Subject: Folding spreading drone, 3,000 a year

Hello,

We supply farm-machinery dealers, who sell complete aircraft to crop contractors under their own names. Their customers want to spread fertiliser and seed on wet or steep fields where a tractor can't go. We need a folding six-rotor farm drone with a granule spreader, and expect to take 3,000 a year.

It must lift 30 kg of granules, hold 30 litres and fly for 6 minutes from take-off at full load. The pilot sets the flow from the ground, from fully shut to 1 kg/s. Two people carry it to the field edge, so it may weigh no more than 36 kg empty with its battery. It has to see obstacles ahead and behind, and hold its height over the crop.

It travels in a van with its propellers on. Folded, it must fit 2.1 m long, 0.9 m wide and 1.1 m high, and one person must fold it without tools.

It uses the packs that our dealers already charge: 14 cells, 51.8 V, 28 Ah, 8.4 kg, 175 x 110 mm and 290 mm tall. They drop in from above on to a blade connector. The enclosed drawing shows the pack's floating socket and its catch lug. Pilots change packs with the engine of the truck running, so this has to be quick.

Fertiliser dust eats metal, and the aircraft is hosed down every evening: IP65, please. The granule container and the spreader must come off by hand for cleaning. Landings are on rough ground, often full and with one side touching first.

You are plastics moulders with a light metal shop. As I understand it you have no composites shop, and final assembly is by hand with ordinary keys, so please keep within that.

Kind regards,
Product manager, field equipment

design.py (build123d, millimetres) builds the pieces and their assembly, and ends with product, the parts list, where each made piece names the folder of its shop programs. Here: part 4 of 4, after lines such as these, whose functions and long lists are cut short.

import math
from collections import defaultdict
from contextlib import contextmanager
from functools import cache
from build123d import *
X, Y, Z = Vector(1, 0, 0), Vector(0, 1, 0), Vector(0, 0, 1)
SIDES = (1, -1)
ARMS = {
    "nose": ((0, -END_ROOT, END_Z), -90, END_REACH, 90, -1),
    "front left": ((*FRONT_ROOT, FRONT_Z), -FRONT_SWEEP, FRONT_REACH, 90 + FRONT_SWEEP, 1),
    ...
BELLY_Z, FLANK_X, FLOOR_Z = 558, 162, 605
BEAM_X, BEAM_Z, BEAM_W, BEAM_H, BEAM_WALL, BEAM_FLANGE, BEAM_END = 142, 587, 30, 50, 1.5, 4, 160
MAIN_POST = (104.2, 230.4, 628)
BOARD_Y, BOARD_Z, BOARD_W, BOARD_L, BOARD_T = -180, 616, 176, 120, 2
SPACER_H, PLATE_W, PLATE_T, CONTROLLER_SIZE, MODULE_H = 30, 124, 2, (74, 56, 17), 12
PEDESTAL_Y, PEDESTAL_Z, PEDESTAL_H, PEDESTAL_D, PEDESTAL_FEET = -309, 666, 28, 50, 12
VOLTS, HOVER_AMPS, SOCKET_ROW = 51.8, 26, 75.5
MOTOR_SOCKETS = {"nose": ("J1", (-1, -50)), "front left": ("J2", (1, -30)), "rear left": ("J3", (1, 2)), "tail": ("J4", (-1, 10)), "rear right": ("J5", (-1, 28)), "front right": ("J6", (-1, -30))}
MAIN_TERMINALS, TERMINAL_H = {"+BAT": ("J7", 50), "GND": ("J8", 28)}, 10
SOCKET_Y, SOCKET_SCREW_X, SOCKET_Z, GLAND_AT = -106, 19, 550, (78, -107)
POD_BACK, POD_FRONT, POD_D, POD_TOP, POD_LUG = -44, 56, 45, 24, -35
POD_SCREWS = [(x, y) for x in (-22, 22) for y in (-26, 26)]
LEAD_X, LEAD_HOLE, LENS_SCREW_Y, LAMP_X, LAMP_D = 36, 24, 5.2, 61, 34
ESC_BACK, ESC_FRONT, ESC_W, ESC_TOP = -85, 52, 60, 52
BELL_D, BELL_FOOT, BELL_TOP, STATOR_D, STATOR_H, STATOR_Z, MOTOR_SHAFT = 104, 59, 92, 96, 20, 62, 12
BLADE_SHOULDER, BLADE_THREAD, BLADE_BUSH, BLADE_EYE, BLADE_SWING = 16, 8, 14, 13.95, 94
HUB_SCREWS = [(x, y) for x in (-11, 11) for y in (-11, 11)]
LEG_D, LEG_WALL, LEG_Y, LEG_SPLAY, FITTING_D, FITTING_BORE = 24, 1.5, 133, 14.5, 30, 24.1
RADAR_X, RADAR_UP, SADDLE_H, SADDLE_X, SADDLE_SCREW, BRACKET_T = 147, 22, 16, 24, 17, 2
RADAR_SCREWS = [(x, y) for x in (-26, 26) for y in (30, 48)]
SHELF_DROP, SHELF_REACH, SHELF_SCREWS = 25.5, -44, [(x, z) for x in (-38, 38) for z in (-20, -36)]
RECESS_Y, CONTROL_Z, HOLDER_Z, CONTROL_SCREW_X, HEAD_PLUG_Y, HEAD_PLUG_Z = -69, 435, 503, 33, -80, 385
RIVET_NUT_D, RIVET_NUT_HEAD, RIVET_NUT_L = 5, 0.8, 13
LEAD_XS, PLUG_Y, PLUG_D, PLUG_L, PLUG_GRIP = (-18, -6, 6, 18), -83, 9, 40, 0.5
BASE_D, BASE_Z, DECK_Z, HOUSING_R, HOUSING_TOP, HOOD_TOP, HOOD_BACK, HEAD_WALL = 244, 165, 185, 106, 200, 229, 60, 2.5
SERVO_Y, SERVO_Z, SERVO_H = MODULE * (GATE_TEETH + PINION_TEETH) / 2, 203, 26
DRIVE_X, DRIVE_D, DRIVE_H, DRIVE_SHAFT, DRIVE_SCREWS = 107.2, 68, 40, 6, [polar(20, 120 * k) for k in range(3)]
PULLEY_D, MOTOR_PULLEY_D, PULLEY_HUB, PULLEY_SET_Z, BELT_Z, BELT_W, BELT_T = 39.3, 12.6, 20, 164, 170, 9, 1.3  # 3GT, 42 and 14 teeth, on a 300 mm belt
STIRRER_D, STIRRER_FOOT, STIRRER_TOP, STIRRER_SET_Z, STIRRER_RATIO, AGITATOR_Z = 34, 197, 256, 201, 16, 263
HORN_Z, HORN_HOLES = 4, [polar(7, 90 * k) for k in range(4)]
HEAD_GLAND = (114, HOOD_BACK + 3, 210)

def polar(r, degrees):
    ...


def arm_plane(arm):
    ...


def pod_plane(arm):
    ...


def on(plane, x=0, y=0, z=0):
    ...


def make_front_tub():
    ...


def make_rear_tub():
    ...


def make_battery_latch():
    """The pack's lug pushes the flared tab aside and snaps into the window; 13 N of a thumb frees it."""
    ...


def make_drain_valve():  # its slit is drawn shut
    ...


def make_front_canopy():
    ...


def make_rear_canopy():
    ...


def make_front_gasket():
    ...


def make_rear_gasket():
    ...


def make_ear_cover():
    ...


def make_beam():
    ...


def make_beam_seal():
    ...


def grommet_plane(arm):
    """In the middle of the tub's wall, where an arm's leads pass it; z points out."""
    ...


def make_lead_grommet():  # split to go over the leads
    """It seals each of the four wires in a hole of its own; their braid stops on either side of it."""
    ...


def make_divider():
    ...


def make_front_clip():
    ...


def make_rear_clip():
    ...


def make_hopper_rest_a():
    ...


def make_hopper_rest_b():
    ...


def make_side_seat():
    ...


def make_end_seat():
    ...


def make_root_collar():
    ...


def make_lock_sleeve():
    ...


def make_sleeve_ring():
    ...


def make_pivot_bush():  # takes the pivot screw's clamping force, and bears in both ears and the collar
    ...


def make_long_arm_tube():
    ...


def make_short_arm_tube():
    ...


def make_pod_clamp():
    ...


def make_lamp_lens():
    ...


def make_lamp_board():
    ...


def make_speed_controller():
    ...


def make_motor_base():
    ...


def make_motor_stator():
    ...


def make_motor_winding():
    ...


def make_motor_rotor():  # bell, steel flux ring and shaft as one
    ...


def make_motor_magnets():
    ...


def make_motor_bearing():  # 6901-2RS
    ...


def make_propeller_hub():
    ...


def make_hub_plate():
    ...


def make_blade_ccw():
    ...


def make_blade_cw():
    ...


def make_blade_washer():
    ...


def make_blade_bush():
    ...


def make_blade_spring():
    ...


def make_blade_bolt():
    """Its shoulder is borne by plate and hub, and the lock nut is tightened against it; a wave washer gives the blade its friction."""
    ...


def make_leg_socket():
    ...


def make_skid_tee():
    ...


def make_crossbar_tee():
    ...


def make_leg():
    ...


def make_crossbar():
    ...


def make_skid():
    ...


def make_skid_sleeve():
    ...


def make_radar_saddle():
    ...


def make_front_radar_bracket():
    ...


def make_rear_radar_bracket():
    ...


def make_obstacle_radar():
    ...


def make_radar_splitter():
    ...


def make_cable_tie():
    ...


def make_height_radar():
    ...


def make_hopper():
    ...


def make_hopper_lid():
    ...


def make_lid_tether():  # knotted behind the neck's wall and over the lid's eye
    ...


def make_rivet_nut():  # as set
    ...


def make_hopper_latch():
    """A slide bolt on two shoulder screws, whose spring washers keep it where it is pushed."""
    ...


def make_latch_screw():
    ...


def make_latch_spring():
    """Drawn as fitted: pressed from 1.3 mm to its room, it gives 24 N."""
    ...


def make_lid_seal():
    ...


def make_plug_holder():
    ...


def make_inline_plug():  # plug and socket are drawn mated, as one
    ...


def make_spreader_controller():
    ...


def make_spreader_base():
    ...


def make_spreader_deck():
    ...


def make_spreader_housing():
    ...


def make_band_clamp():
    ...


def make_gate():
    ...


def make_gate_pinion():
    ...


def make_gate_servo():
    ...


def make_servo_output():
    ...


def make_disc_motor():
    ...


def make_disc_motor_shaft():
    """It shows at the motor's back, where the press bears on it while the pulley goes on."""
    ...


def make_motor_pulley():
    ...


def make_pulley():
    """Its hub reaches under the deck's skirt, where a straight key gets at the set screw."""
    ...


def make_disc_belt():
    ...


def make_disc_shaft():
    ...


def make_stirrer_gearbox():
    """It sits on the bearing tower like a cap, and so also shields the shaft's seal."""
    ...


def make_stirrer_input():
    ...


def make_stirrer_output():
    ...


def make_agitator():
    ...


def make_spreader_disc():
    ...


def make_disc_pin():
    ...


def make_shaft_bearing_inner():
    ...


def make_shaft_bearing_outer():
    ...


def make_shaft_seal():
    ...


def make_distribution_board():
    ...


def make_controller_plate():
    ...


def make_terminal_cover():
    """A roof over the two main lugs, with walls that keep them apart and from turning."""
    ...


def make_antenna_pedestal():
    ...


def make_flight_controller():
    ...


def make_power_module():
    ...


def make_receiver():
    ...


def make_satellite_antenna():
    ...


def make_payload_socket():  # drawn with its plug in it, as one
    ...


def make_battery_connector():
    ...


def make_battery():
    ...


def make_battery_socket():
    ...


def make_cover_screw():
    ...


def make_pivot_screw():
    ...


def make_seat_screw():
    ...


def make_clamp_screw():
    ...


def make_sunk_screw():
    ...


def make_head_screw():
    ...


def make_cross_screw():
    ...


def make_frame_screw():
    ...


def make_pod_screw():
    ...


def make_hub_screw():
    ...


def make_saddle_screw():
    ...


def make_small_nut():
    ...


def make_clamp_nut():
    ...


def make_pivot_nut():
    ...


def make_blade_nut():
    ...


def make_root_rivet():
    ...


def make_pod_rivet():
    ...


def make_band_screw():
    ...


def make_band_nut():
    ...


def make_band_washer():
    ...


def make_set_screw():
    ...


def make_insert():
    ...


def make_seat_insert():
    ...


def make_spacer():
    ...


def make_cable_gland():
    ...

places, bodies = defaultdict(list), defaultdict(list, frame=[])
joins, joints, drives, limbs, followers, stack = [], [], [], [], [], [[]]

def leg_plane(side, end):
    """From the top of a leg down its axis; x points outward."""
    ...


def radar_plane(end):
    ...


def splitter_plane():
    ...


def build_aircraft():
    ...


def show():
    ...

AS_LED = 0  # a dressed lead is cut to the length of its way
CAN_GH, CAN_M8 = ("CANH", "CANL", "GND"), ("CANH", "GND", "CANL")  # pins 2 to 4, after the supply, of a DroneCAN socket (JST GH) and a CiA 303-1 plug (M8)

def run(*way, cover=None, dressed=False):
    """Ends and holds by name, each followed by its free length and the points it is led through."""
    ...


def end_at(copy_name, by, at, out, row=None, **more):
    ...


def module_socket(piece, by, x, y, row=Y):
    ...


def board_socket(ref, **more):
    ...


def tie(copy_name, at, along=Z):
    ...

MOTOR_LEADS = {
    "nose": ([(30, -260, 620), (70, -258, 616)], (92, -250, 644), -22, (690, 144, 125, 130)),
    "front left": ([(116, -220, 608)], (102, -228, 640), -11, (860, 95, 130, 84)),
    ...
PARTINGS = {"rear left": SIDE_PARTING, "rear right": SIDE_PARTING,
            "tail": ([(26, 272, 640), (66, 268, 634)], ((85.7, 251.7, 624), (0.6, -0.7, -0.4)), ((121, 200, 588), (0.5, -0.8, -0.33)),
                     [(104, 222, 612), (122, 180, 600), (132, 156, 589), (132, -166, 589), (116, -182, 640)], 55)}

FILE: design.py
def motor_harnesses(number, arm):
    hinge, pod, after = arm_plane(arm), pod_plane(arm), "Satellite antenna-1"
    ref, (side, y) = MOTOR_SOCKETS[arm]
    tub_way, post, port, lengths = MOTOR_LEADS[arm]
    here = lambda p: Vector(side * p[0], *p[1:])
    over = lambda to, z: Vector((side * post[0] + to[0]) / 2, (post[1] + to[1]) / 2, z)
    leads = {str(k): tuple(on(pod, LEAD_X + dx, dy, POD_TOP)) for k, (dx, dy) in enumerate(((-2, 3), (-2, -3), (-7, 1), (-7, -1)), 1)}
    signal, socket = module_socket("Flight controller", "Dupont 3", side * 31, port), board_socket(ref, fitted_in_place=True)
    power = lambda to, plus, minus: [["+BAT", "supply.2", f"{to}.{plus}", "AWG10 red silicone", HOVER_AMPS], ["GND", "supply.1", f"{to}.{minus}", "AWG10 black silicone", HOVER_AMPS]]
    in_arm = ["esc", lengths[0], on(pod, LEAD_X - 12, 0, -2), on(pod, 0, 0, -10), on(hinge, 110), on(hinge, 10), "grommet", lengths[3]]
    wall = grommet_plane(arm)
    grommet = {"grommet": {"by": f"Lead grommet-{number}", "at": tuple(wall.origin), "along": tuple(-wall.z_dir)}}
    front_tie = {"tie": tie("Front tub-1", here(post))}
    to_socket, to_controller = run("tie", lengths[1], over((side * SOCKET_ROW, BOARD_Y + y), 676), "supply"), run("tie", lengths[2], over(signal["at"], 702), "signal", cover="twisted")
    motor = {"name": f"Motor {number}", "after": after, "holds": grommet | front_tie,
             "ends": {"esc": end_at(f"Speed controller-{number}", "lead", on(pod, LEAD_X - 3, 0, POD_TOP), -Z, pins=leads), "supply": socket, "signal": signal},
             "runs": [run(*in_arm, *map(here, tub_way), "tie", cover="braid"), to_socket, to_controller],
             "wires": [*power("esc", 1, 2), [f"PWM{number}", "signal.1", "esc.3", "AWG24 white silicone", 0.01], ["SGND", "signal.3", "esc.4", "AWG24 black silicone", 0.01]]}
    if arm not in PARTINGS:
        return [motor]
    rear_way, rear_tie, (joint, forward), lane, to_pair = PARTINGS[arm]
    plug = lambda s, other: {"by": "XT90", "at": tuple(here(joint)), "out": tuple(here(forward) * s), "row": tuple(here(forward).cross(Z)), "mates": other, "fitted_in_place": True, "keyed": "marked sleeves"}
    trunk = {"name": f"Trunk {number}", "after": after, "ends": {"arm": plug(1, f"Motor {number}.supply"), "supply": socket}, "holds": front_tie,
             "runs": [run("arm", AS_LED, *map(here, tub_way), "tie", dressed=True), to_socket], "wires": power("arm", 2, 1)}
    motor["ends"]["supply"] = plug(-1, f"Trunk {number}.arm")
    motor["holds"] = grommet | {"rear tie": tie("Rear tub-1", *map(here, rear_tie))}
    motor["runs"] = [run(*in_arm, *map(here, rear_way), "rear tie", cover="braid"), run("rear tie", to_pair, "supply"),
                     run("rear tie", lengths[2], *map(here, lane), over(signal["at"], 702), "signal", cover="twisted")]
    return [motor, trunk]


def lamp_harness(number, arm):
    pod = pod_plane(arm)
    return {"name": f"Lamp {number}", "after": f"@{arm} pod",
            "ends": {"esc": end_at(f"Speed controller-{number}", "lead", on(pod, LEAD_X + 7, 0, POD_TOP), -Z, pod.y_dir, pitch=2), "lamp": {"board": f"Lamp board-{number}", "ref": "J1", "out": tuple(-pod.x_dir)}},
            "runs": [run("esc", 62, on(pod, LEAD_X + 9, 8, 0), "lamp")],
            "wires": [["+12V", "esc.1", "lamp.1", "AWG26 red silicone", 0.05], ["GND", "esc.2", "lamp.2", "AWG26 black silicone", 0.05]]}


def main_lead(net, colour, y, post, slant, way):
    lug = board_socket(MAIN_TERMINALS[net][0], by="ring M6", out=(1, slant, 0.2))
    return {"name": f"Main lead {colour}", "after": "Spacer-1",
            "ends": {"battery": end_at("Battery connector-1", "lead", (43, y, 686), (1, 0, -0.45)), "board": lug}, "holds": {"tie": tie("Rear tub-1", (*post, MAIN_POST[2] - 6), -Z)},
            "runs": [run("battery", AS_LED, (*post, 658), "tie", AS_LED, (*post, 586), *way, "board", cover="braid", dressed=True)],
            "wires": [[net, "battery.1", "board.1", f"35 mm2 {colour} silicone", 6 * HOVER_AMPS + 4]]}


def link(name, after, a, b, way, nets, size="AWG26", amps=0.3, cover=None, holds=None):
    """Single wires, pin to pin."""
    colours = lambda net, k: "red" if net[0] == "+" else "black" if "GND" in net else ("white", "yellow", "blue", "green")[k % 4]
    return {"name": name, "after": after, "ends": {"a": a, "b": b}, "holds": holds or {}, "runs": [run("a", *way, "b", cover=cover)],
            "wires": [[net, f"a.{k}", f"b.{k}", f"{size} {colours(net, k)} silicone", amps] for k, net in enumerate(nets, 1)]}


def cable(name, after, a, b, way, nets, mm2=0.25, d=4, amps=0.5, holds=None, nets_at_a=None):
    """A jacketed cable of two cores or of two twisted pairs, pin to pin unless its first end has an order of its own."""
    kind, colours = {2: (f"2x{mm2} black cable", ("brown", "blue")), 4: (f"2x2x{mm2} black twisted-pair cable", ("brown", "white", "blue", "black"))}[len(nets)]
    cores = [[net, str((nets_at_a or nets).index(net) + 1), str(k), colour, amps] for k, (net, colour) in enumerate(zip(nets, colours), 1)]
    return {"name": name, "after": after, "ends": {"a": a, "b": b}, "holds": holds or {}, "runs": [run("a", *way, "b")],
            "cables": [{"kind": kind, "d": d, "from": "a", "to": "b", "cores": cores}]}


def avionics():
    after, fc = "Satellite antenna-1", "Flight controller"
    payload = lambda x: end_at("Payload socket-1", "lead", (x, SOCKET_Y, FLOOR_Z + 7), Z, Y, pitch=2.4)
    return [link("Power module supply", after, board_socket("J9"), module_socket("Power module", "lead", -14, 0), (148, (-60, -172, 686)), ("GND", "+AUX"), "AWG20", 0.4),
            link("Controller supply", after, module_socket("Power module", "JST PA 4", 8, 0, X), module_socket(fc, "JST PA 4", -18, 20, X), (90, (-18, -162, 686)), ("+12V", "GND", "VSENSE", "SGND"), "AWG24", 1.1),
            link("Receiver lead", after, module_socket("Receiver", "JST GH 3", -8, 0, X), module_socket(fc, "JST GH 3", 18, 20, X), (90, (18, -162, 686)), ("+5V", "SBUS", "GND")),
            link("Antenna lead", after, end_at(after, "lead", (0, PEDESTAL_Y + 24, 699), Y, X, pitch=1.4), module_socket(fc, "JST GH 4", 0, -20, X), (90, (0, -236, 698)), ("+5V", *CAN_GH), cover="twisted"),
            link("Payload supply", after, board_socket("J10"), payload(-4), (125, (-70, -120, 660), (-30, -110, 640)), ("GND", "+LOAD"), "AWG20", 3.2),
            link("Payload signals", after, module_socket(fc, "JST GH 4", -6, 20, X), payload(3), (140, (-2, -160, 690), (0, -116, 662)), ("DISC", "GATE", "EMPTY", "SGND"), amps=0.01, cover="twisted")]


def radar_cables():
    bus, after = ("+12V", *CAN_M8), "Satellite antenna-1"
    front, rear, splitter = radar_plane(-1), radar_plane(1), splitter_plane()
    joint, down = Vector(90, -107, 512), Vector(0.17, 0, -1).normalized()
    plug = lambda out, other: {"by": "M8 4", "at": tuple(joint), "out": tuple(out), "mates": other}
    outlet_at = lambda y: end_at("Radar splitter-1", "mould", on(splitter, 0, y, 20), splitter.z_dir)
    leg = leg_plane(1, -1)
    return [cable("Radar lead", after, module_socket("Flight controller", "JST GH 4", 6, 20, X) | {"fitted_in_place": True}, plug(-down, "Radar trunk.a"),
                  (180, (20, -156, 696), (60, -114, 668), "gland", 56), bus, 0.14, 4.6, holds={"gland": {"by": "Cable gland-1", "at": (*GLAND_AT, FLOOR_Z - 10), "along": (0, 0, -1)}},
                  nets_at_a=("+12V", *CAN_GH)),
            cable("Radar trunk", after, plug(down, "Radar lead.b"), end_at("Radar splitter-1", "mould", on(splitter, z=-20), -splitter.z_dir), (160, (112, -108, 448), (160, -112, 412), "tie", 75), bus,
                  holds={"tie": tie("Leg-1", on(leg, 0, -LEG_D / 2 - 2.2, 195), leg.z_dir)}),
            cable("Front radar cable", after, outlet_at(2.6), end_at("Obstacle radar-1", "mould", on(front, 35, RADAR_UP + 18, 41), X), (90, (208, -122, 246), (198, -150, 232)), bus, 0.14, 3.4),
            cable("Height radar cable", after, outlet_at(-2.6), end_at("Height radar-1", "mould", on(rear, -36, -SHELF_DROP - 12, SHELF_REACH), -Y), (242, (212, -84, 236), (200, -10, 205), (186, 50, 167)), bus, 0.14, 3.4),
            cable("Rear radar cable", after, end_at("Height radar-1", "mould", on(rear, 0, -SHELF_DROP - 17, SADDLE_H), Y), end_at("Obstacle radar-2", "mould", on(rear, 0, RADAR_UP - 36, 41), -Z), (43,), bus, 0.14, 3.4)]


def spreader_cables():
    after, leads = "Band clamp-2", []
    for k, (x, nets, amps) in enumerate(zip(LEAD_XS, (("+LOAD", "GND"), ("DISC", "SGND"), ("GATE", "SGND"), ("EMPTY", "SGND")), (3.2, 0.01, 0.01, 0.01)), 1):
        plug = lambda s: end_at(f"Inline plug-{k}", "mould", (x, PLUG_Y, HOLDER_Z + s * PLUG_L / 2), Z * s)
        leads += [cable(f"Payload lead {k}", after, end_at("Payload socket-1", "mould", (x, SOCKET_Y + 9, SOCKET_Z), -Z), plug(1), (33,), nets, 0.34, 3.2, amps),
                  cable(f"Controller lead {k}", after, plug(-1), end_at("Spreader controller-1", "mould", (x, PLUG_Y, CONTROL_Z + 22), Z), (26,), nets, 0.34, 3.2, amps)]
    wires = [("+DISC", "plug.1", "motor.1", "AWG22 red", 3), ("GND", "plug.3", "motor.2", "AWG22 black", 3), ("SPEED", "plug.2", "motor.3", "AWG24 white", 0.01),
             ("+7V4", "plug.4", "servo.1", "AWG24 red", 1), ("GND", "plug.3", "servo.2", "AWG24 black", 1), ("ANGLE", "plug.5", "servo.3", "AWG24 yellow", 0.01)]
    outlet_at = Vector(*polar(1, 150))
    head = {"name": "Spreader head", "after": "@spreader cover",
            "ends": {"plug": end_at("Spreader controller-1", "M12 5", (0, HEAD_PLUG_Y, HEAD_PLUG_Z), -Z, after=after, fitted_in_place=True),  # 60 V, 4 A a pin
                     "motor": end_at("Disc motor-1", "lead", Vector(DRIVE_X, 0, 216) + outlet_at * DRIVE_D / 2, outlet_at + Y, Z, pitch=1.8),
                     "servo": end_at("Gate servo-1", "lead", (30, SERVO_Y - 5, 196), X, Y, pitch=1.6)},
            "holds": {"clip": {"by": "tape", "on": "Hopper-1", "at": (121, -40, 334), "along": (0, 1, -0.4)}, "gland": {"by": "Cable gland-2", "at": tuple(Vector(HEAD_GLAND) + Y * 10), "along": (0, -1, 0)},
                      "fork": {"at": tuple(Vector(HEAD_GLAND) - Y * 13), "along": (0, -1, 0)}},
            "runs": [run("plug", 172, (14, -92, 326), (60, -92, 340), (108, -76, 340), "clip", 235, (134, 40, 280), (128, 104, 234), "gland", 23, "fork", cover="sleeve"),
                     run("fork", 54, (88, 38, 216), "motor"), run("fork", 104, (96, 41, 205), (70, 46, 204), (52, 70, 198), "servo")],
            "wires": [[net, a, b, f"{size} silicone", amps] for net, a, b, size, amps in wires]}
    return [*leads, head]


def harnesses():
    mains = [main_lead("+BAT", "red", 246, (112, 228), 0, [(148, 184, 574), (148, -200, 574), (149, -200, 636), (149, -130, 633)]),
             main_lead("GND", "black", 230, (99, 224), -0.4, [(136, 180, 574), (136, -216, 574), (136, -216, 626), (140, -170, 632)])]
    per_arm = [harness for number, arm in enumerate(ARMS, 1) for harness in (*motor_harnesses(number, arm), lamp_harness(number, arm))]
    return [*mains, *per_arm, *avionics(), *radar_cables(), *spreader_cables()]


# ---------------------------------------------------------------- the pieces

def thread(d, pitch, start, end, male=False):
    return {"male": male, "d": d, "pitch": pitch, "from": tuple(start), "to": tuple(end)}


def tapped(d, points, way, depth):
    return [thread(d, {3: 0.5, 4: 0.7, 6: 1, 12: 1.5}[d], Vector(p), Vector(p) + way * depth) for p in points]


NYLON, BLACK, ANODISED, ORANGE = "PA6-GF30", "#232323 plastic", "#1d1d1d paint", "#f0822d plastic"
MADE = {
    (NYLON, BLACK): ["Front tub", "Rear tub", "Side seat", "End seat", "Root collar", "Lock sleeve", "Hopper rest A", "Hopper rest B", "Leg socket", "Skid tee", "Crossbar tee", "Radar saddle",
                     "Blade CW", "Blade CCW", "Spreader base", "Spreader deck", "Spreader housing", "Band clamp", "Gate pinion", "Hopper latch"],
    ("PA6", BLACK): ["Front clip", "Rear clip", "Spreader disc", "Plug holder", "Antenna pedestal"],
    ("PA6 V0", BLACK): ["Terminal cover"],
    ("ASA", ORANGE): ["Front canopy", "Rear canopy"],
    ("ASA", BLACK): ["Ear cover"],
    ("foam", "black rubber"): ["Front gasket", "Rear gasket", "Skid sleeve", "Lid seal", "Beam seal"],
    ("PC", "clear"): ["Lamp lens"],
    ("HDPE", "#e4e4e4 plastic"): ["Hopper"],
    ("PP", BLACK): ["Hopper lid"],
    ("aluminium 6061-T6", ANODISED): ["Beam", "Leg", "Crossbar", "Skid", "Pod clamp"],
    ("aluminium 5052-H32", ANODISED): ["Divider", "Controller plate", "Front radar bracket", "Rear radar bracket", "Hub plate"],
    ("aluminium A380", "black paint"): ["Propeller hub"],
    ("stainless steel 304", "stainless steel"): ["Gate", "Disc shaft", "Agitator"],
    ("stainless spring steel 301", "stainless steel"): ["Battery latch"],
    ("FR4", BLACK): ["Distribution board"],
    ("FR4", "white plastic"): ["Lamp board"],
}
MOTOR = "brushless outrunner motor 9620, 100 rpm/V, 52 V, 4200 W peak, with resin-coated stator, windings, magnets and flux ring"
DISC_MOTOR = "flat brushless motor 48 V 120 W, 0.34 N m at 3400 rpm, with driver and Hall encoder, potted, coated case, IP67"
STIRRER = "planetary gearbox 16:1, 34 mm, sealed, with slotted input hub"
SERVO = "low-profile servo 40 x 20 x 26, 7.4 V 20 kg cm, 360 degrees, with potentiometer and metal disc horn, IP67"
BATTERY = "lithium polymer battery 14S 51.8 V 28 Ah with protection (BMS), fuse, switch and thermistor"
STEEL = "stainless steel"
BOUGHT = {  # name: what is ordered, finish, material, grams
    "Long arm tube": ("carbon fibre tube 40 x 37 x 750", "#2b2b2b plastic", "carbon fibre", 209),
    "Short arm tube": ("carbon fibre tube 40 x 37 x 520", "#2b2b2b plastic", "carbon fibre", 145),
    "Motor base": (MOTOR, ANODISED, "aluminium", 75),
    "Motor stator": (MOTOR, "black paint", "steel", 470),
    "Motor winding": (MOTOR, "black paint", "copper", 170),
    "Motor rotor": (MOTOR, ANODISED, "aluminium", 200),
    "Motor magnets": (MOTOR, "black paint", "steel", 66),
    "Motor bearing": (MOTOR, STEEL, STEEL, 10),
    "Speed controller": ("potted FOC speed controller (ESC) 14S 150 A with leads, IPX6", ANODISED, "aluminium", 340),
    "Blade washer": ("PTFE friction washer 8.2 x 20 x 1", BLACK, "PTFE", 0.6),
    "Blade bush": ("stainless bush 8 x 14 x 6 with PTFE lining", STEEL, STEEL, 5),
    "Pivot bush": ("stainless spacer tube 11 x 8.1 x 55", STEEL, STEEL, 19),
    "Root rivet": ("countersunk multi-grip blind rivet 3.2 x 10, stainless", "blackened steel", STEEL, 0.5),
    "Pod rivet": ("blind rivet ISO 15983 3.2 x 8, stainless", "blackened steel", STEEL, 0.5),
    "Blade bolt": ("low-head shoulder screw 8 x 16, M6, stainless A2", "blackened steel", STEEL, 11),
    "Latch screw": ("shoulder screw 5 x 6, M4, stainless A2", STEEL, STEEL, 3),
    "Latch spring": ("curved spring washer 5.3 x 9.8 x 0.2, free height 1.3, 40 N/mm, stainless", STEEL, STEEL, 0.1),
    "Rivet nut": ("closed-end blind rivet nut M3, large head, grip 2.5 to 4.5, stainless", STEEL, STEEL, 1.5),
    "Lid tether": ("braided polyester cord 3 x 180", "black plastic", "cord", 1),
    "Obstacle radar": ("obstacle radar 24 GHz, 12 V 2 W, CAN, IP67", BLACK, "ASA", 110),
    "Height radar": ("height radar 24 GHz, 12 V 2 W, CAN, IP67", BLACK, "ASA", 100),
    "Inline plug": ("sealed inline plug pair M8, IP67", "black rubber", "TPU", 7),
    "Radar splitter": ("moulded Y splitter for sensor cable, four cores, IP67", "black rubber", "TPU", 6),
    "Lead grommet": ("split multi-hole grommet EPDM for a 24 mm hole in a 3 mm wall, 2 x 5.1 and 2 x 1.3, IP65", "black rubber", "rubber EPDM", 4),
    "Cable tie": ("cable tie 4 x 150, weatherproof", BLACK, "PA6", 0.6),
    "Spreader controller": ("potted spreader controller 24-60 V 250 W, IP67", BLACK, "ASA", 75),
    "Gate servo": (SERVO, BLACK, "PA6", 60),
    "Servo output": (SERVO, STEEL, STEEL, 3),
    "Disc motor": (DISC_MOTOR, "black paint", "steel", 457),
    "Disc motor shaft": (DISC_MOTOR, STEEL, STEEL, 13),
    "Stirrer gearbox": (STIRRER, STEEL, STEEL, 170),
    "Stirrer input": (STIRRER, STEEL, STEEL, 16),
    "Stirrer output": (STIRRER, STEEL, STEEL, 28),
    "Motor pulley": ("toothed pulley 3GT, 14 teeth, for a 9 mm belt, press bore 6, anodised", ANODISED, "aluminium", 4),
    "Pulley": ("toothed pulley 3GT, 42 teeth, for a 9 mm belt, bore 8, anodised", ANODISED, "aluminium", 42),
    "Disc belt": ("toothed belt 300-3GT-9", "black rubber", "rubber", 7),
    "Disc pin": ("spring pin ISO 8752 3x16, stainless", STEEL, STEEL, 0.6),
    "Shaft seal": ("shaft seal 10 x 16 x 4 NBR", "black rubber", "rubber NBR", 1),
    "Flight controller": ("flight controller with IMU and barometer, 12 V 5 W", "dark grey paint", "aluminium", 90),
    "Power module": ("power module, fused converter 14S to 12 V 3 A", "dark grey paint", "aluminium", 35),
    "Receiver": ("radio receiver 2.4 GHz, 5 V 1 W", BLACK, "ABS", 15),
    "Satellite antenna": ("GNSS antenna with compass, 5 V 0.5 W", "dark grey plastic", "ABS", 40),
    "Payload socket": ("payload quick connector, four leads, 60 V 10 A, IP67", BLACK, "PA6", 55),
    "Battery connector": ("anti-spark blade connector 300 A, 12 blades", "dark grey plastic", "PA6", 220),
    "Battery": (BATTERY, "dark grey plastic", "ABS", 8330),
    "Battery socket": (BATTERY, "dark grey plastic", "PA6", 70),
    "Drain valve": ("duckbill drain valve for a 6 mm hole in a 3 mm wall, silicone", "black rubber", "silicone", 0.3),
    "Spacer": ("hexagon spacer M3 x 30, male-female", "nickel", "brass", 6),
}
STANDARD = {  # screws without a lock nut get medium thread lock, except those that bear on ASA or PC
    "Cover screw": "ISO7380 M3x8", "Pivot screw": "ISO7380 M8x65", "Seat screw": "ISO4762 M3x10", "Clamp screw": "ISO4762 M3x12", "Head screw": "ISO4762 M3x25", "Cross screw": "ISO4762 M3x40",
    "Frame screw": "ISO4762 M4x12", "Pod screw": "ISO4762 M4x20", "Hub screw": "ISO4762 M4x30", "Saddle screw": "ISO4762 M4x40", "Band screw": "ISO4017 M4x20", "Set screw": "ISO4026 M3x6",
    "Small nut": "ISO10511 M3", "Clamp nut": "ISO10511 M4", "Pivot nut": "ISO7040 M8", "Band nut": "DIN466 M4", "Band washer": "DIN137 M4",
    "Blade nut": "ISO7040 M6", "Blade spring": "DIN137 M8", "Sunk screw": "ISO10642 M3x12",
    "Shaft bearing inner": "BEARING 688", "Shaft bearing outer": "BEARING 688",
}


def pieces():
    threads = {
        "Pulley": tapped(3, [(PULLEY_HUB / 2, 0, PULLEY_SET_Z - BELT_Z)], -X, 6), "Servo output": tapped(3, [(0, 0, HORN_Z)], Z, 8),
        "Stirrer gearbox": [row for s in SIDES for row in tapped(3, [(s * STIRRER_D / 2, 0, STIRRER_SET_Z)], -X * s, 6)], "Stirrer output": tapped(3, [(0, 0, AGITATOR_Z + 9)], -Z, 6.5),
        "Front tub": tapped(12, [(*GLAND_AT, FLOOR_Z)], Z, 8), "Spreader housing": tapped(12, [HEAD_GLAND], -Y, 6),
        "Motor base": tapped(3, [(*p, ESC_TOP) for p in POD_SCREWS], Z, 9.5), "Motor rotor": tapped(4, [(*p, BELL_TOP) for p in HUB_SCREWS], -Z, 7.5),
        "Blade bolt": [thread(6, 1, -Z * BLADE_SHOULDER, -Z * (BLADE_SHOULDER + BLADE_THREAD), True)],
        "Obstacle radar": tapped(3, [(*p, SADDLE_H + BRACKET_T) for p in RADAR_SCREWS], Z, 8), "Height radar": tapped(3, [(x, -SHELF_DROP - BRACKET_T, z) for x, z in SHELF_SCREWS], -Y, 8),
        "Disc motor": tapped(3, [(*p, DECK_Z) for p in DRIVE_SCREWS], Z, 7), "Payload socket": tapped(3, [(s * SOCKET_SCREW_X, 0, FLOOR_Z) for s in SIDES], -Z, 8),
        "Latch screw": [thread(4, 0.7, Vector(), -Z * BEAM_FLANGE, True)], "Rivet nut": tapped(3, [(0, 0, RIVET_NUT_HEAD)], -Z, RIVET_NUT_L - 1.5),
        "Spacer": [*tapped(3, [(0, 0, SPACER_H)], -Z, 8), thread(3, 0.5, Vector(), -Z * 6, True)],
    }
    listed = {name: {"folder": name.lower().replace(" ", "_"), "material": material, "finish": finish} for (material, finish), names in MADE.items() for name in names}
    listed |= {name: dict(zip(("bought", "finish", "material", "grams"), row)) for name, row in BOUGHT.items()}
    listed |= {name: {"bought": size, "finish": STEEL, "material": STEEL} for name, size in STANDARD.items()}
    listed |= {"Insert": {"bought": "INSERT M3x5"}, "Seat insert": {"bought": "INSERT M4x6"}, "Cable gland": {"bought": "GLAND M12", "finish": BLACK},
               "Sleeve ring": {"bought": "ORING 40x2", "finish": "black rubber", "material": "rubber EPDM"}}
    listed["Battery latch"]["flexible"] = True
    for name in ("Root rivet", "Pod rivet", "Rivet nut"):
        listed[name]["set"] = True
    for name, rows in threads.items():
        listed[name]["threads"] = rows
    return listed


def copies_of(name, piece):
    return [place * piece for place in places[name]]


if __name__ == "__main__":
    couples = build_aircraft()
    assembly = Compound(children=[
        *copies_of("Front tub", make_front_tub()),  # Front tub
        *copies_of("Rear tub", make_rear_tub()),  # Rear tub
        *copies_of("Side seat", make_side_seat()),  # Side seat
        *copies_of("End seat", make_end_seat()),  # End seat
        *copies_of("Root collar", make_root_collar()),  # Root collar
        *copies_of("Lock sleeve", make_lock_sleeve()),  # Lock sleeve

        *copies_of("Hopper rest A", make_hopper_rest_a()),  # Hopper rest A
        *copies_of("Hopper rest B", make_hopper_rest_b()),  # Hopper rest B
        *copies_of("Leg socket", make_leg_socket()),  # Leg socket
        *copies_of("Skid tee", make_skid_tee()),  # Skid tee
        *copies_of("Crossbar tee", make_crossbar_tee()),  # Crossbar tee
        *copies_of("Radar saddle", make_radar_saddle()),  # Radar saddle
        *copies_of("Blade CW", make_blade_cw()),  # Blade CW
        *copies_of("Blade CCW", make_blade_ccw()),  # Blade CCW
        *copies_of("Spreader base", make_spreader_base()),  # Spreader base
        *copies_of("Spreader deck", make_spreader_deck()),  # Spreader deck
        *copies_of("Spreader housing", make_spreader_housing()),  # Spreader housing
        *copies_of("Band clamp", make_band_clamp()),  # Band clamp
        *copies_of("Gate pinion", make_gate_pinion()),  # Gate pinion
        *copies_of("Front clip", make_front_clip()),  # Front clip
        *copies_of("Rear clip", make_rear_clip()),  # Rear clip
        *copies_of("Spreader disc", make_spreader_disc()),  # Spreader disc
        *copies_of("Plug holder", make_plug_holder()),  # Plug holder
        *copies_of("Antenna pedestal", make_antenna_pedestal()),  # Antenna pedestal
        *copies_of("Terminal cover", make_terminal_cover()),  # Terminal cover
        *copies_of("Front canopy", make_front_canopy()),  # Front canopy
        *copies_of("Rear canopy", make_rear_canopy()),  # Rear canopy
        *copies_of("Ear cover", make_ear_cover()),  # Ear cover
        *copies_of("Front gasket", make_front_gasket()),  # Front gasket
        *copies_of("Rear gasket", make_rear_gasket()),  # Rear gasket
        *copies_of("Skid sleeve", make_skid_sleeve()),  # Skid sleeve
        *copies_of("Lid seal", make_lid_seal()),  # Lid seal
        *copies_of("Beam seal", make_beam_seal()),  # Beam seal
        *copies_of("Lamp lens", make_lamp_lens()),  # Lamp lens
        *copies_of("Hopper", make_hopper()),  # Hopper
        *copies_of("Hopper lid", make_hopper_lid()),  # Hopper lid
        *copies_of("Hopper latch", make_hopper_latch()),  # Hopper latch
        *copies_of("Beam", make_beam()),  # Beam
        *copies_of("Leg", make_leg()),  # Leg
        *copies_of("Crossbar", make_crossbar()),  # Crossbar
        *copies_of("Skid", make_skid()),  # Skid
        *copies_of("Pod clamp", make_pod_clamp()),  # Pod clamp
        *copies_of("Divider", make_divider()),  # Divider
        *copies_of("Controller plate", make_controller_plate()),  # Controller plate
        *copies_of("Front radar bracket", make_front_radar_bracket()),  # Front radar bracket
        *copies_of("Rear radar bracket", make_rear_radar_bracket()),  # Rear radar bracket
        *copies_of("Hub plate", make_hub_plate()),  # Hub plate
        *copies_of("Propeller hub", make_propeller_hub()),  # Propeller hub
        *copies_of("Gate", make_gate()),  # Gate
        *copies_of("Disc shaft", make_disc_shaft()),  # Disc shaft
        *copies_of("Agitator", make_agitator()),  # Agitator
        *copies_of("Battery latch", make_battery_latch()),  # Battery latch
        *copies_of("Distribution board", make_distribution_board()),  # Distribution board
        *copies_of("Lamp board", make_lamp_board()),  # Lamp board
        *copies_of("Long arm tube", make_long_arm_tube()),  # Long arm tube
        *copies_of("Short arm tube", make_short_arm_tube()),  # Short arm tube
        *copies_of("Motor base", make_motor_base()),  # Motor base
        *copies_of("Motor stator", make_motor_stator()),  # Motor stator
        *copies_of("Motor winding", make_motor_winding()),  # Motor winding
        *copies_of("Motor rotor", make_motor_rotor()),  # Motor rotor
        *copies_of("Motor magnets", make_motor_magnets()),  # Motor magnets
        *copies_of("Motor bearing", make_motor_bearing()),  # Motor bearing
        *copies_of("Speed controller", make_speed_controller()),  # Speed controller
        *copies_of("Blade washer", make_blade_washer()),  # Blade washer
        *copies_of("Blade bolt", make_blade_bolt()),  # Blade bolt
        *copies_of("Blade bush", make_blade_bush()),  # Blade bush
        *copies_of("Blade spring", make_blade_spring()),  # Blade spring
        *copies_of("Blade nut", make_blade_nut()),  # Blade nut
        *copies_of("Pivot bush", make_pivot_bush()),  # Pivot bush
        *copies_of("Root rivet", make_root_rivet()),  # Root rivet
        *copies_of("Pod rivet", make_pod_rivet()),  # Pod rivet
        *copies_of("Sleeve ring", make_sleeve_ring()),  # Sleeve ring
        *copies_of("Latch screw", make_latch_screw()),  # Latch screw
        *copies_of("Latch spring", make_latch_spring()),  # Latch spring
        *copies_of("Rivet nut", make_rivet_nut()),  # Rivet nut
        *copies_of("Lid tether", make_lid_tether()),  # Lid tether
        *copies_of("Obstacle radar", make_obstacle_radar()),  # Obstacle radar
        *copies_of("Height radar", make_height_radar()),  # Height radar
        *copies_of("Inline plug", make_inline_plug()),  # Inline plug
        *copies_of("Radar splitter", make_radar_splitter()),  # Radar splitter
        *copies_of("Lead grommet", make_lead_grommet()),  # Lead grommet
        *copies_of("Cable tie", make_cable_tie()),  # Cable tie
        *copies_of("Spreader controller", make_spreader_controller()),  # Spreader controller
        *copies_of("Gate servo", make_gate_servo()),  # Gate servo
        *copies_of("Servo output", make_servo_output()),  # Servo output
        *copies_of("Disc motor", make_disc_motor()),  # Disc motor
        *copies_of("Disc motor shaft", make_disc_motor_shaft()),  # Disc motor shaft
        *copies_of("Stirrer gearbox", make_stirrer_gearbox()),  # Stirrer gearbox
        *copies_of("Stirrer input", make_stirrer_input()),  # Stirrer input
        *copies_of("Stirrer output", make_stirrer_output()),  # Stirrer output
        *copies_of("Motor pulley", make_motor_pulley()),  # Motor pulley
        *copies_of("Pulley", make_pulley()),  # Pulley
        *copies_of("Disc belt", make_disc_belt()),  # Disc belt
        *copies_of("Disc pin", make_disc_pin()),  # Disc pin
        *copies_of("Shaft seal", make_shaft_seal()),  # Shaft seal
        *copies_of("Flight controller", make_flight_controller()),  # Flight controller
        *copies_of("Power module", make_power_module()),  # Power module
        *copies_of("Receiver", make_receiver()),  # Receiver
        *copies_of("Satellite antenna", make_satellite_antenna()),  # Satellite antenna
        *copies_of("Payload socket", make_payload_socket()),  # Payload socket
        *copies_of("Battery connector", make_battery_connector()),  # Battery connector
        *copies_of("Battery", make_battery()),  # Battery
        *copies_of("Battery socket", make_battery_socket()),  # Battery socket
        *copies_of("Drain valve", make_drain_valve()),  # Drain valve
        *copies_of("Spacer", make_spacer()),  # Spacer
        *copies_of("Cover screw", make_cover_screw()),  # Cover screw
        *copies_of("Pivot screw", make_pivot_screw()),  # Pivot screw
        *copies_of("Seat screw", make_seat_screw()),  # Seat screw
        *copies_of("Clamp screw", make_clamp_screw()),  # Clamp screw
        *copies_of("Sunk screw", make_sunk_screw()),  # Sunk screw
        *copies_of("Head screw", make_head_screw()),  # Head screw
        *copies_of("Cross screw", make_cross_screw()),  # Cross screw
        *copies_of("Frame screw", make_frame_screw()),  # Frame screw
        *copies_of("Pod screw", make_pod_screw()),  # Pod screw
        *copies_of("Hub screw", make_hub_screw()),  # Hub screw
        *copies_of("Saddle screw", make_saddle_screw()),  # Saddle screw
        *copies_of("Band screw", make_band_screw()),  # Band screw
        *copies_of("Set screw", make_set_screw()),  # Set screw
        *copies_of("Small nut", make_small_nut()),  # Small nut
        *copies_of("Clamp nut", make_clamp_nut()),  # Clamp nut
        *copies_of("Pivot nut", make_pivot_nut()),  # Pivot nut
        *copies_of("Band nut", make_band_nut()),  # Band nut
        *copies_of("Band washer", make_band_washer()),  # Band washer
        *copies_of("Shaft bearing inner", make_shaft_bearing_inner()),  # Shaft bearing inner
        *copies_of("Shaft bearing outer", make_shaft_bearing_outer()),  # Shaft bearing outer
        *copies_of("Insert", make_insert()),  # Insert
        *copies_of("Seat insert", make_seat_insert()),  # Seat insert
        *copies_of("Cable gland", make_cable_gland()),  # Cable gland
    ])
    product = {
        "name": "Folding 30 L agricultural hexacopter drone with granule spreader",
        "yearly": 3000,
        "pieces": pieces(),
        "bodies": bodies,
        "joins": joins,
        "joints": joints,
        "couples": couples,
        "limbs": limbs,
        "followers": followers,
        "drives": drives,
        "tools": [{"on": "Hopper-1", "at": [0, 0, 720], "payload_kg": 30}],
        "carries": [{"on": ["Hopper-1"], "newtons": 300}],
        "balances": True,
        "harnesses": harnesses(),
        "order": stack[0],
        "show": show(),
        "spec": {"grams": 32200, "volts": 51.8, "watts": 8000, "ip": 65, "run_hours": 0.1,
                 "loads": [{"on": "Pod clamp-3", "newtons": 218, "way": [0, 0, 1], "at": tuple(pod_plane("rear left").origin)}]},  # one rotor's peak thrust
    }
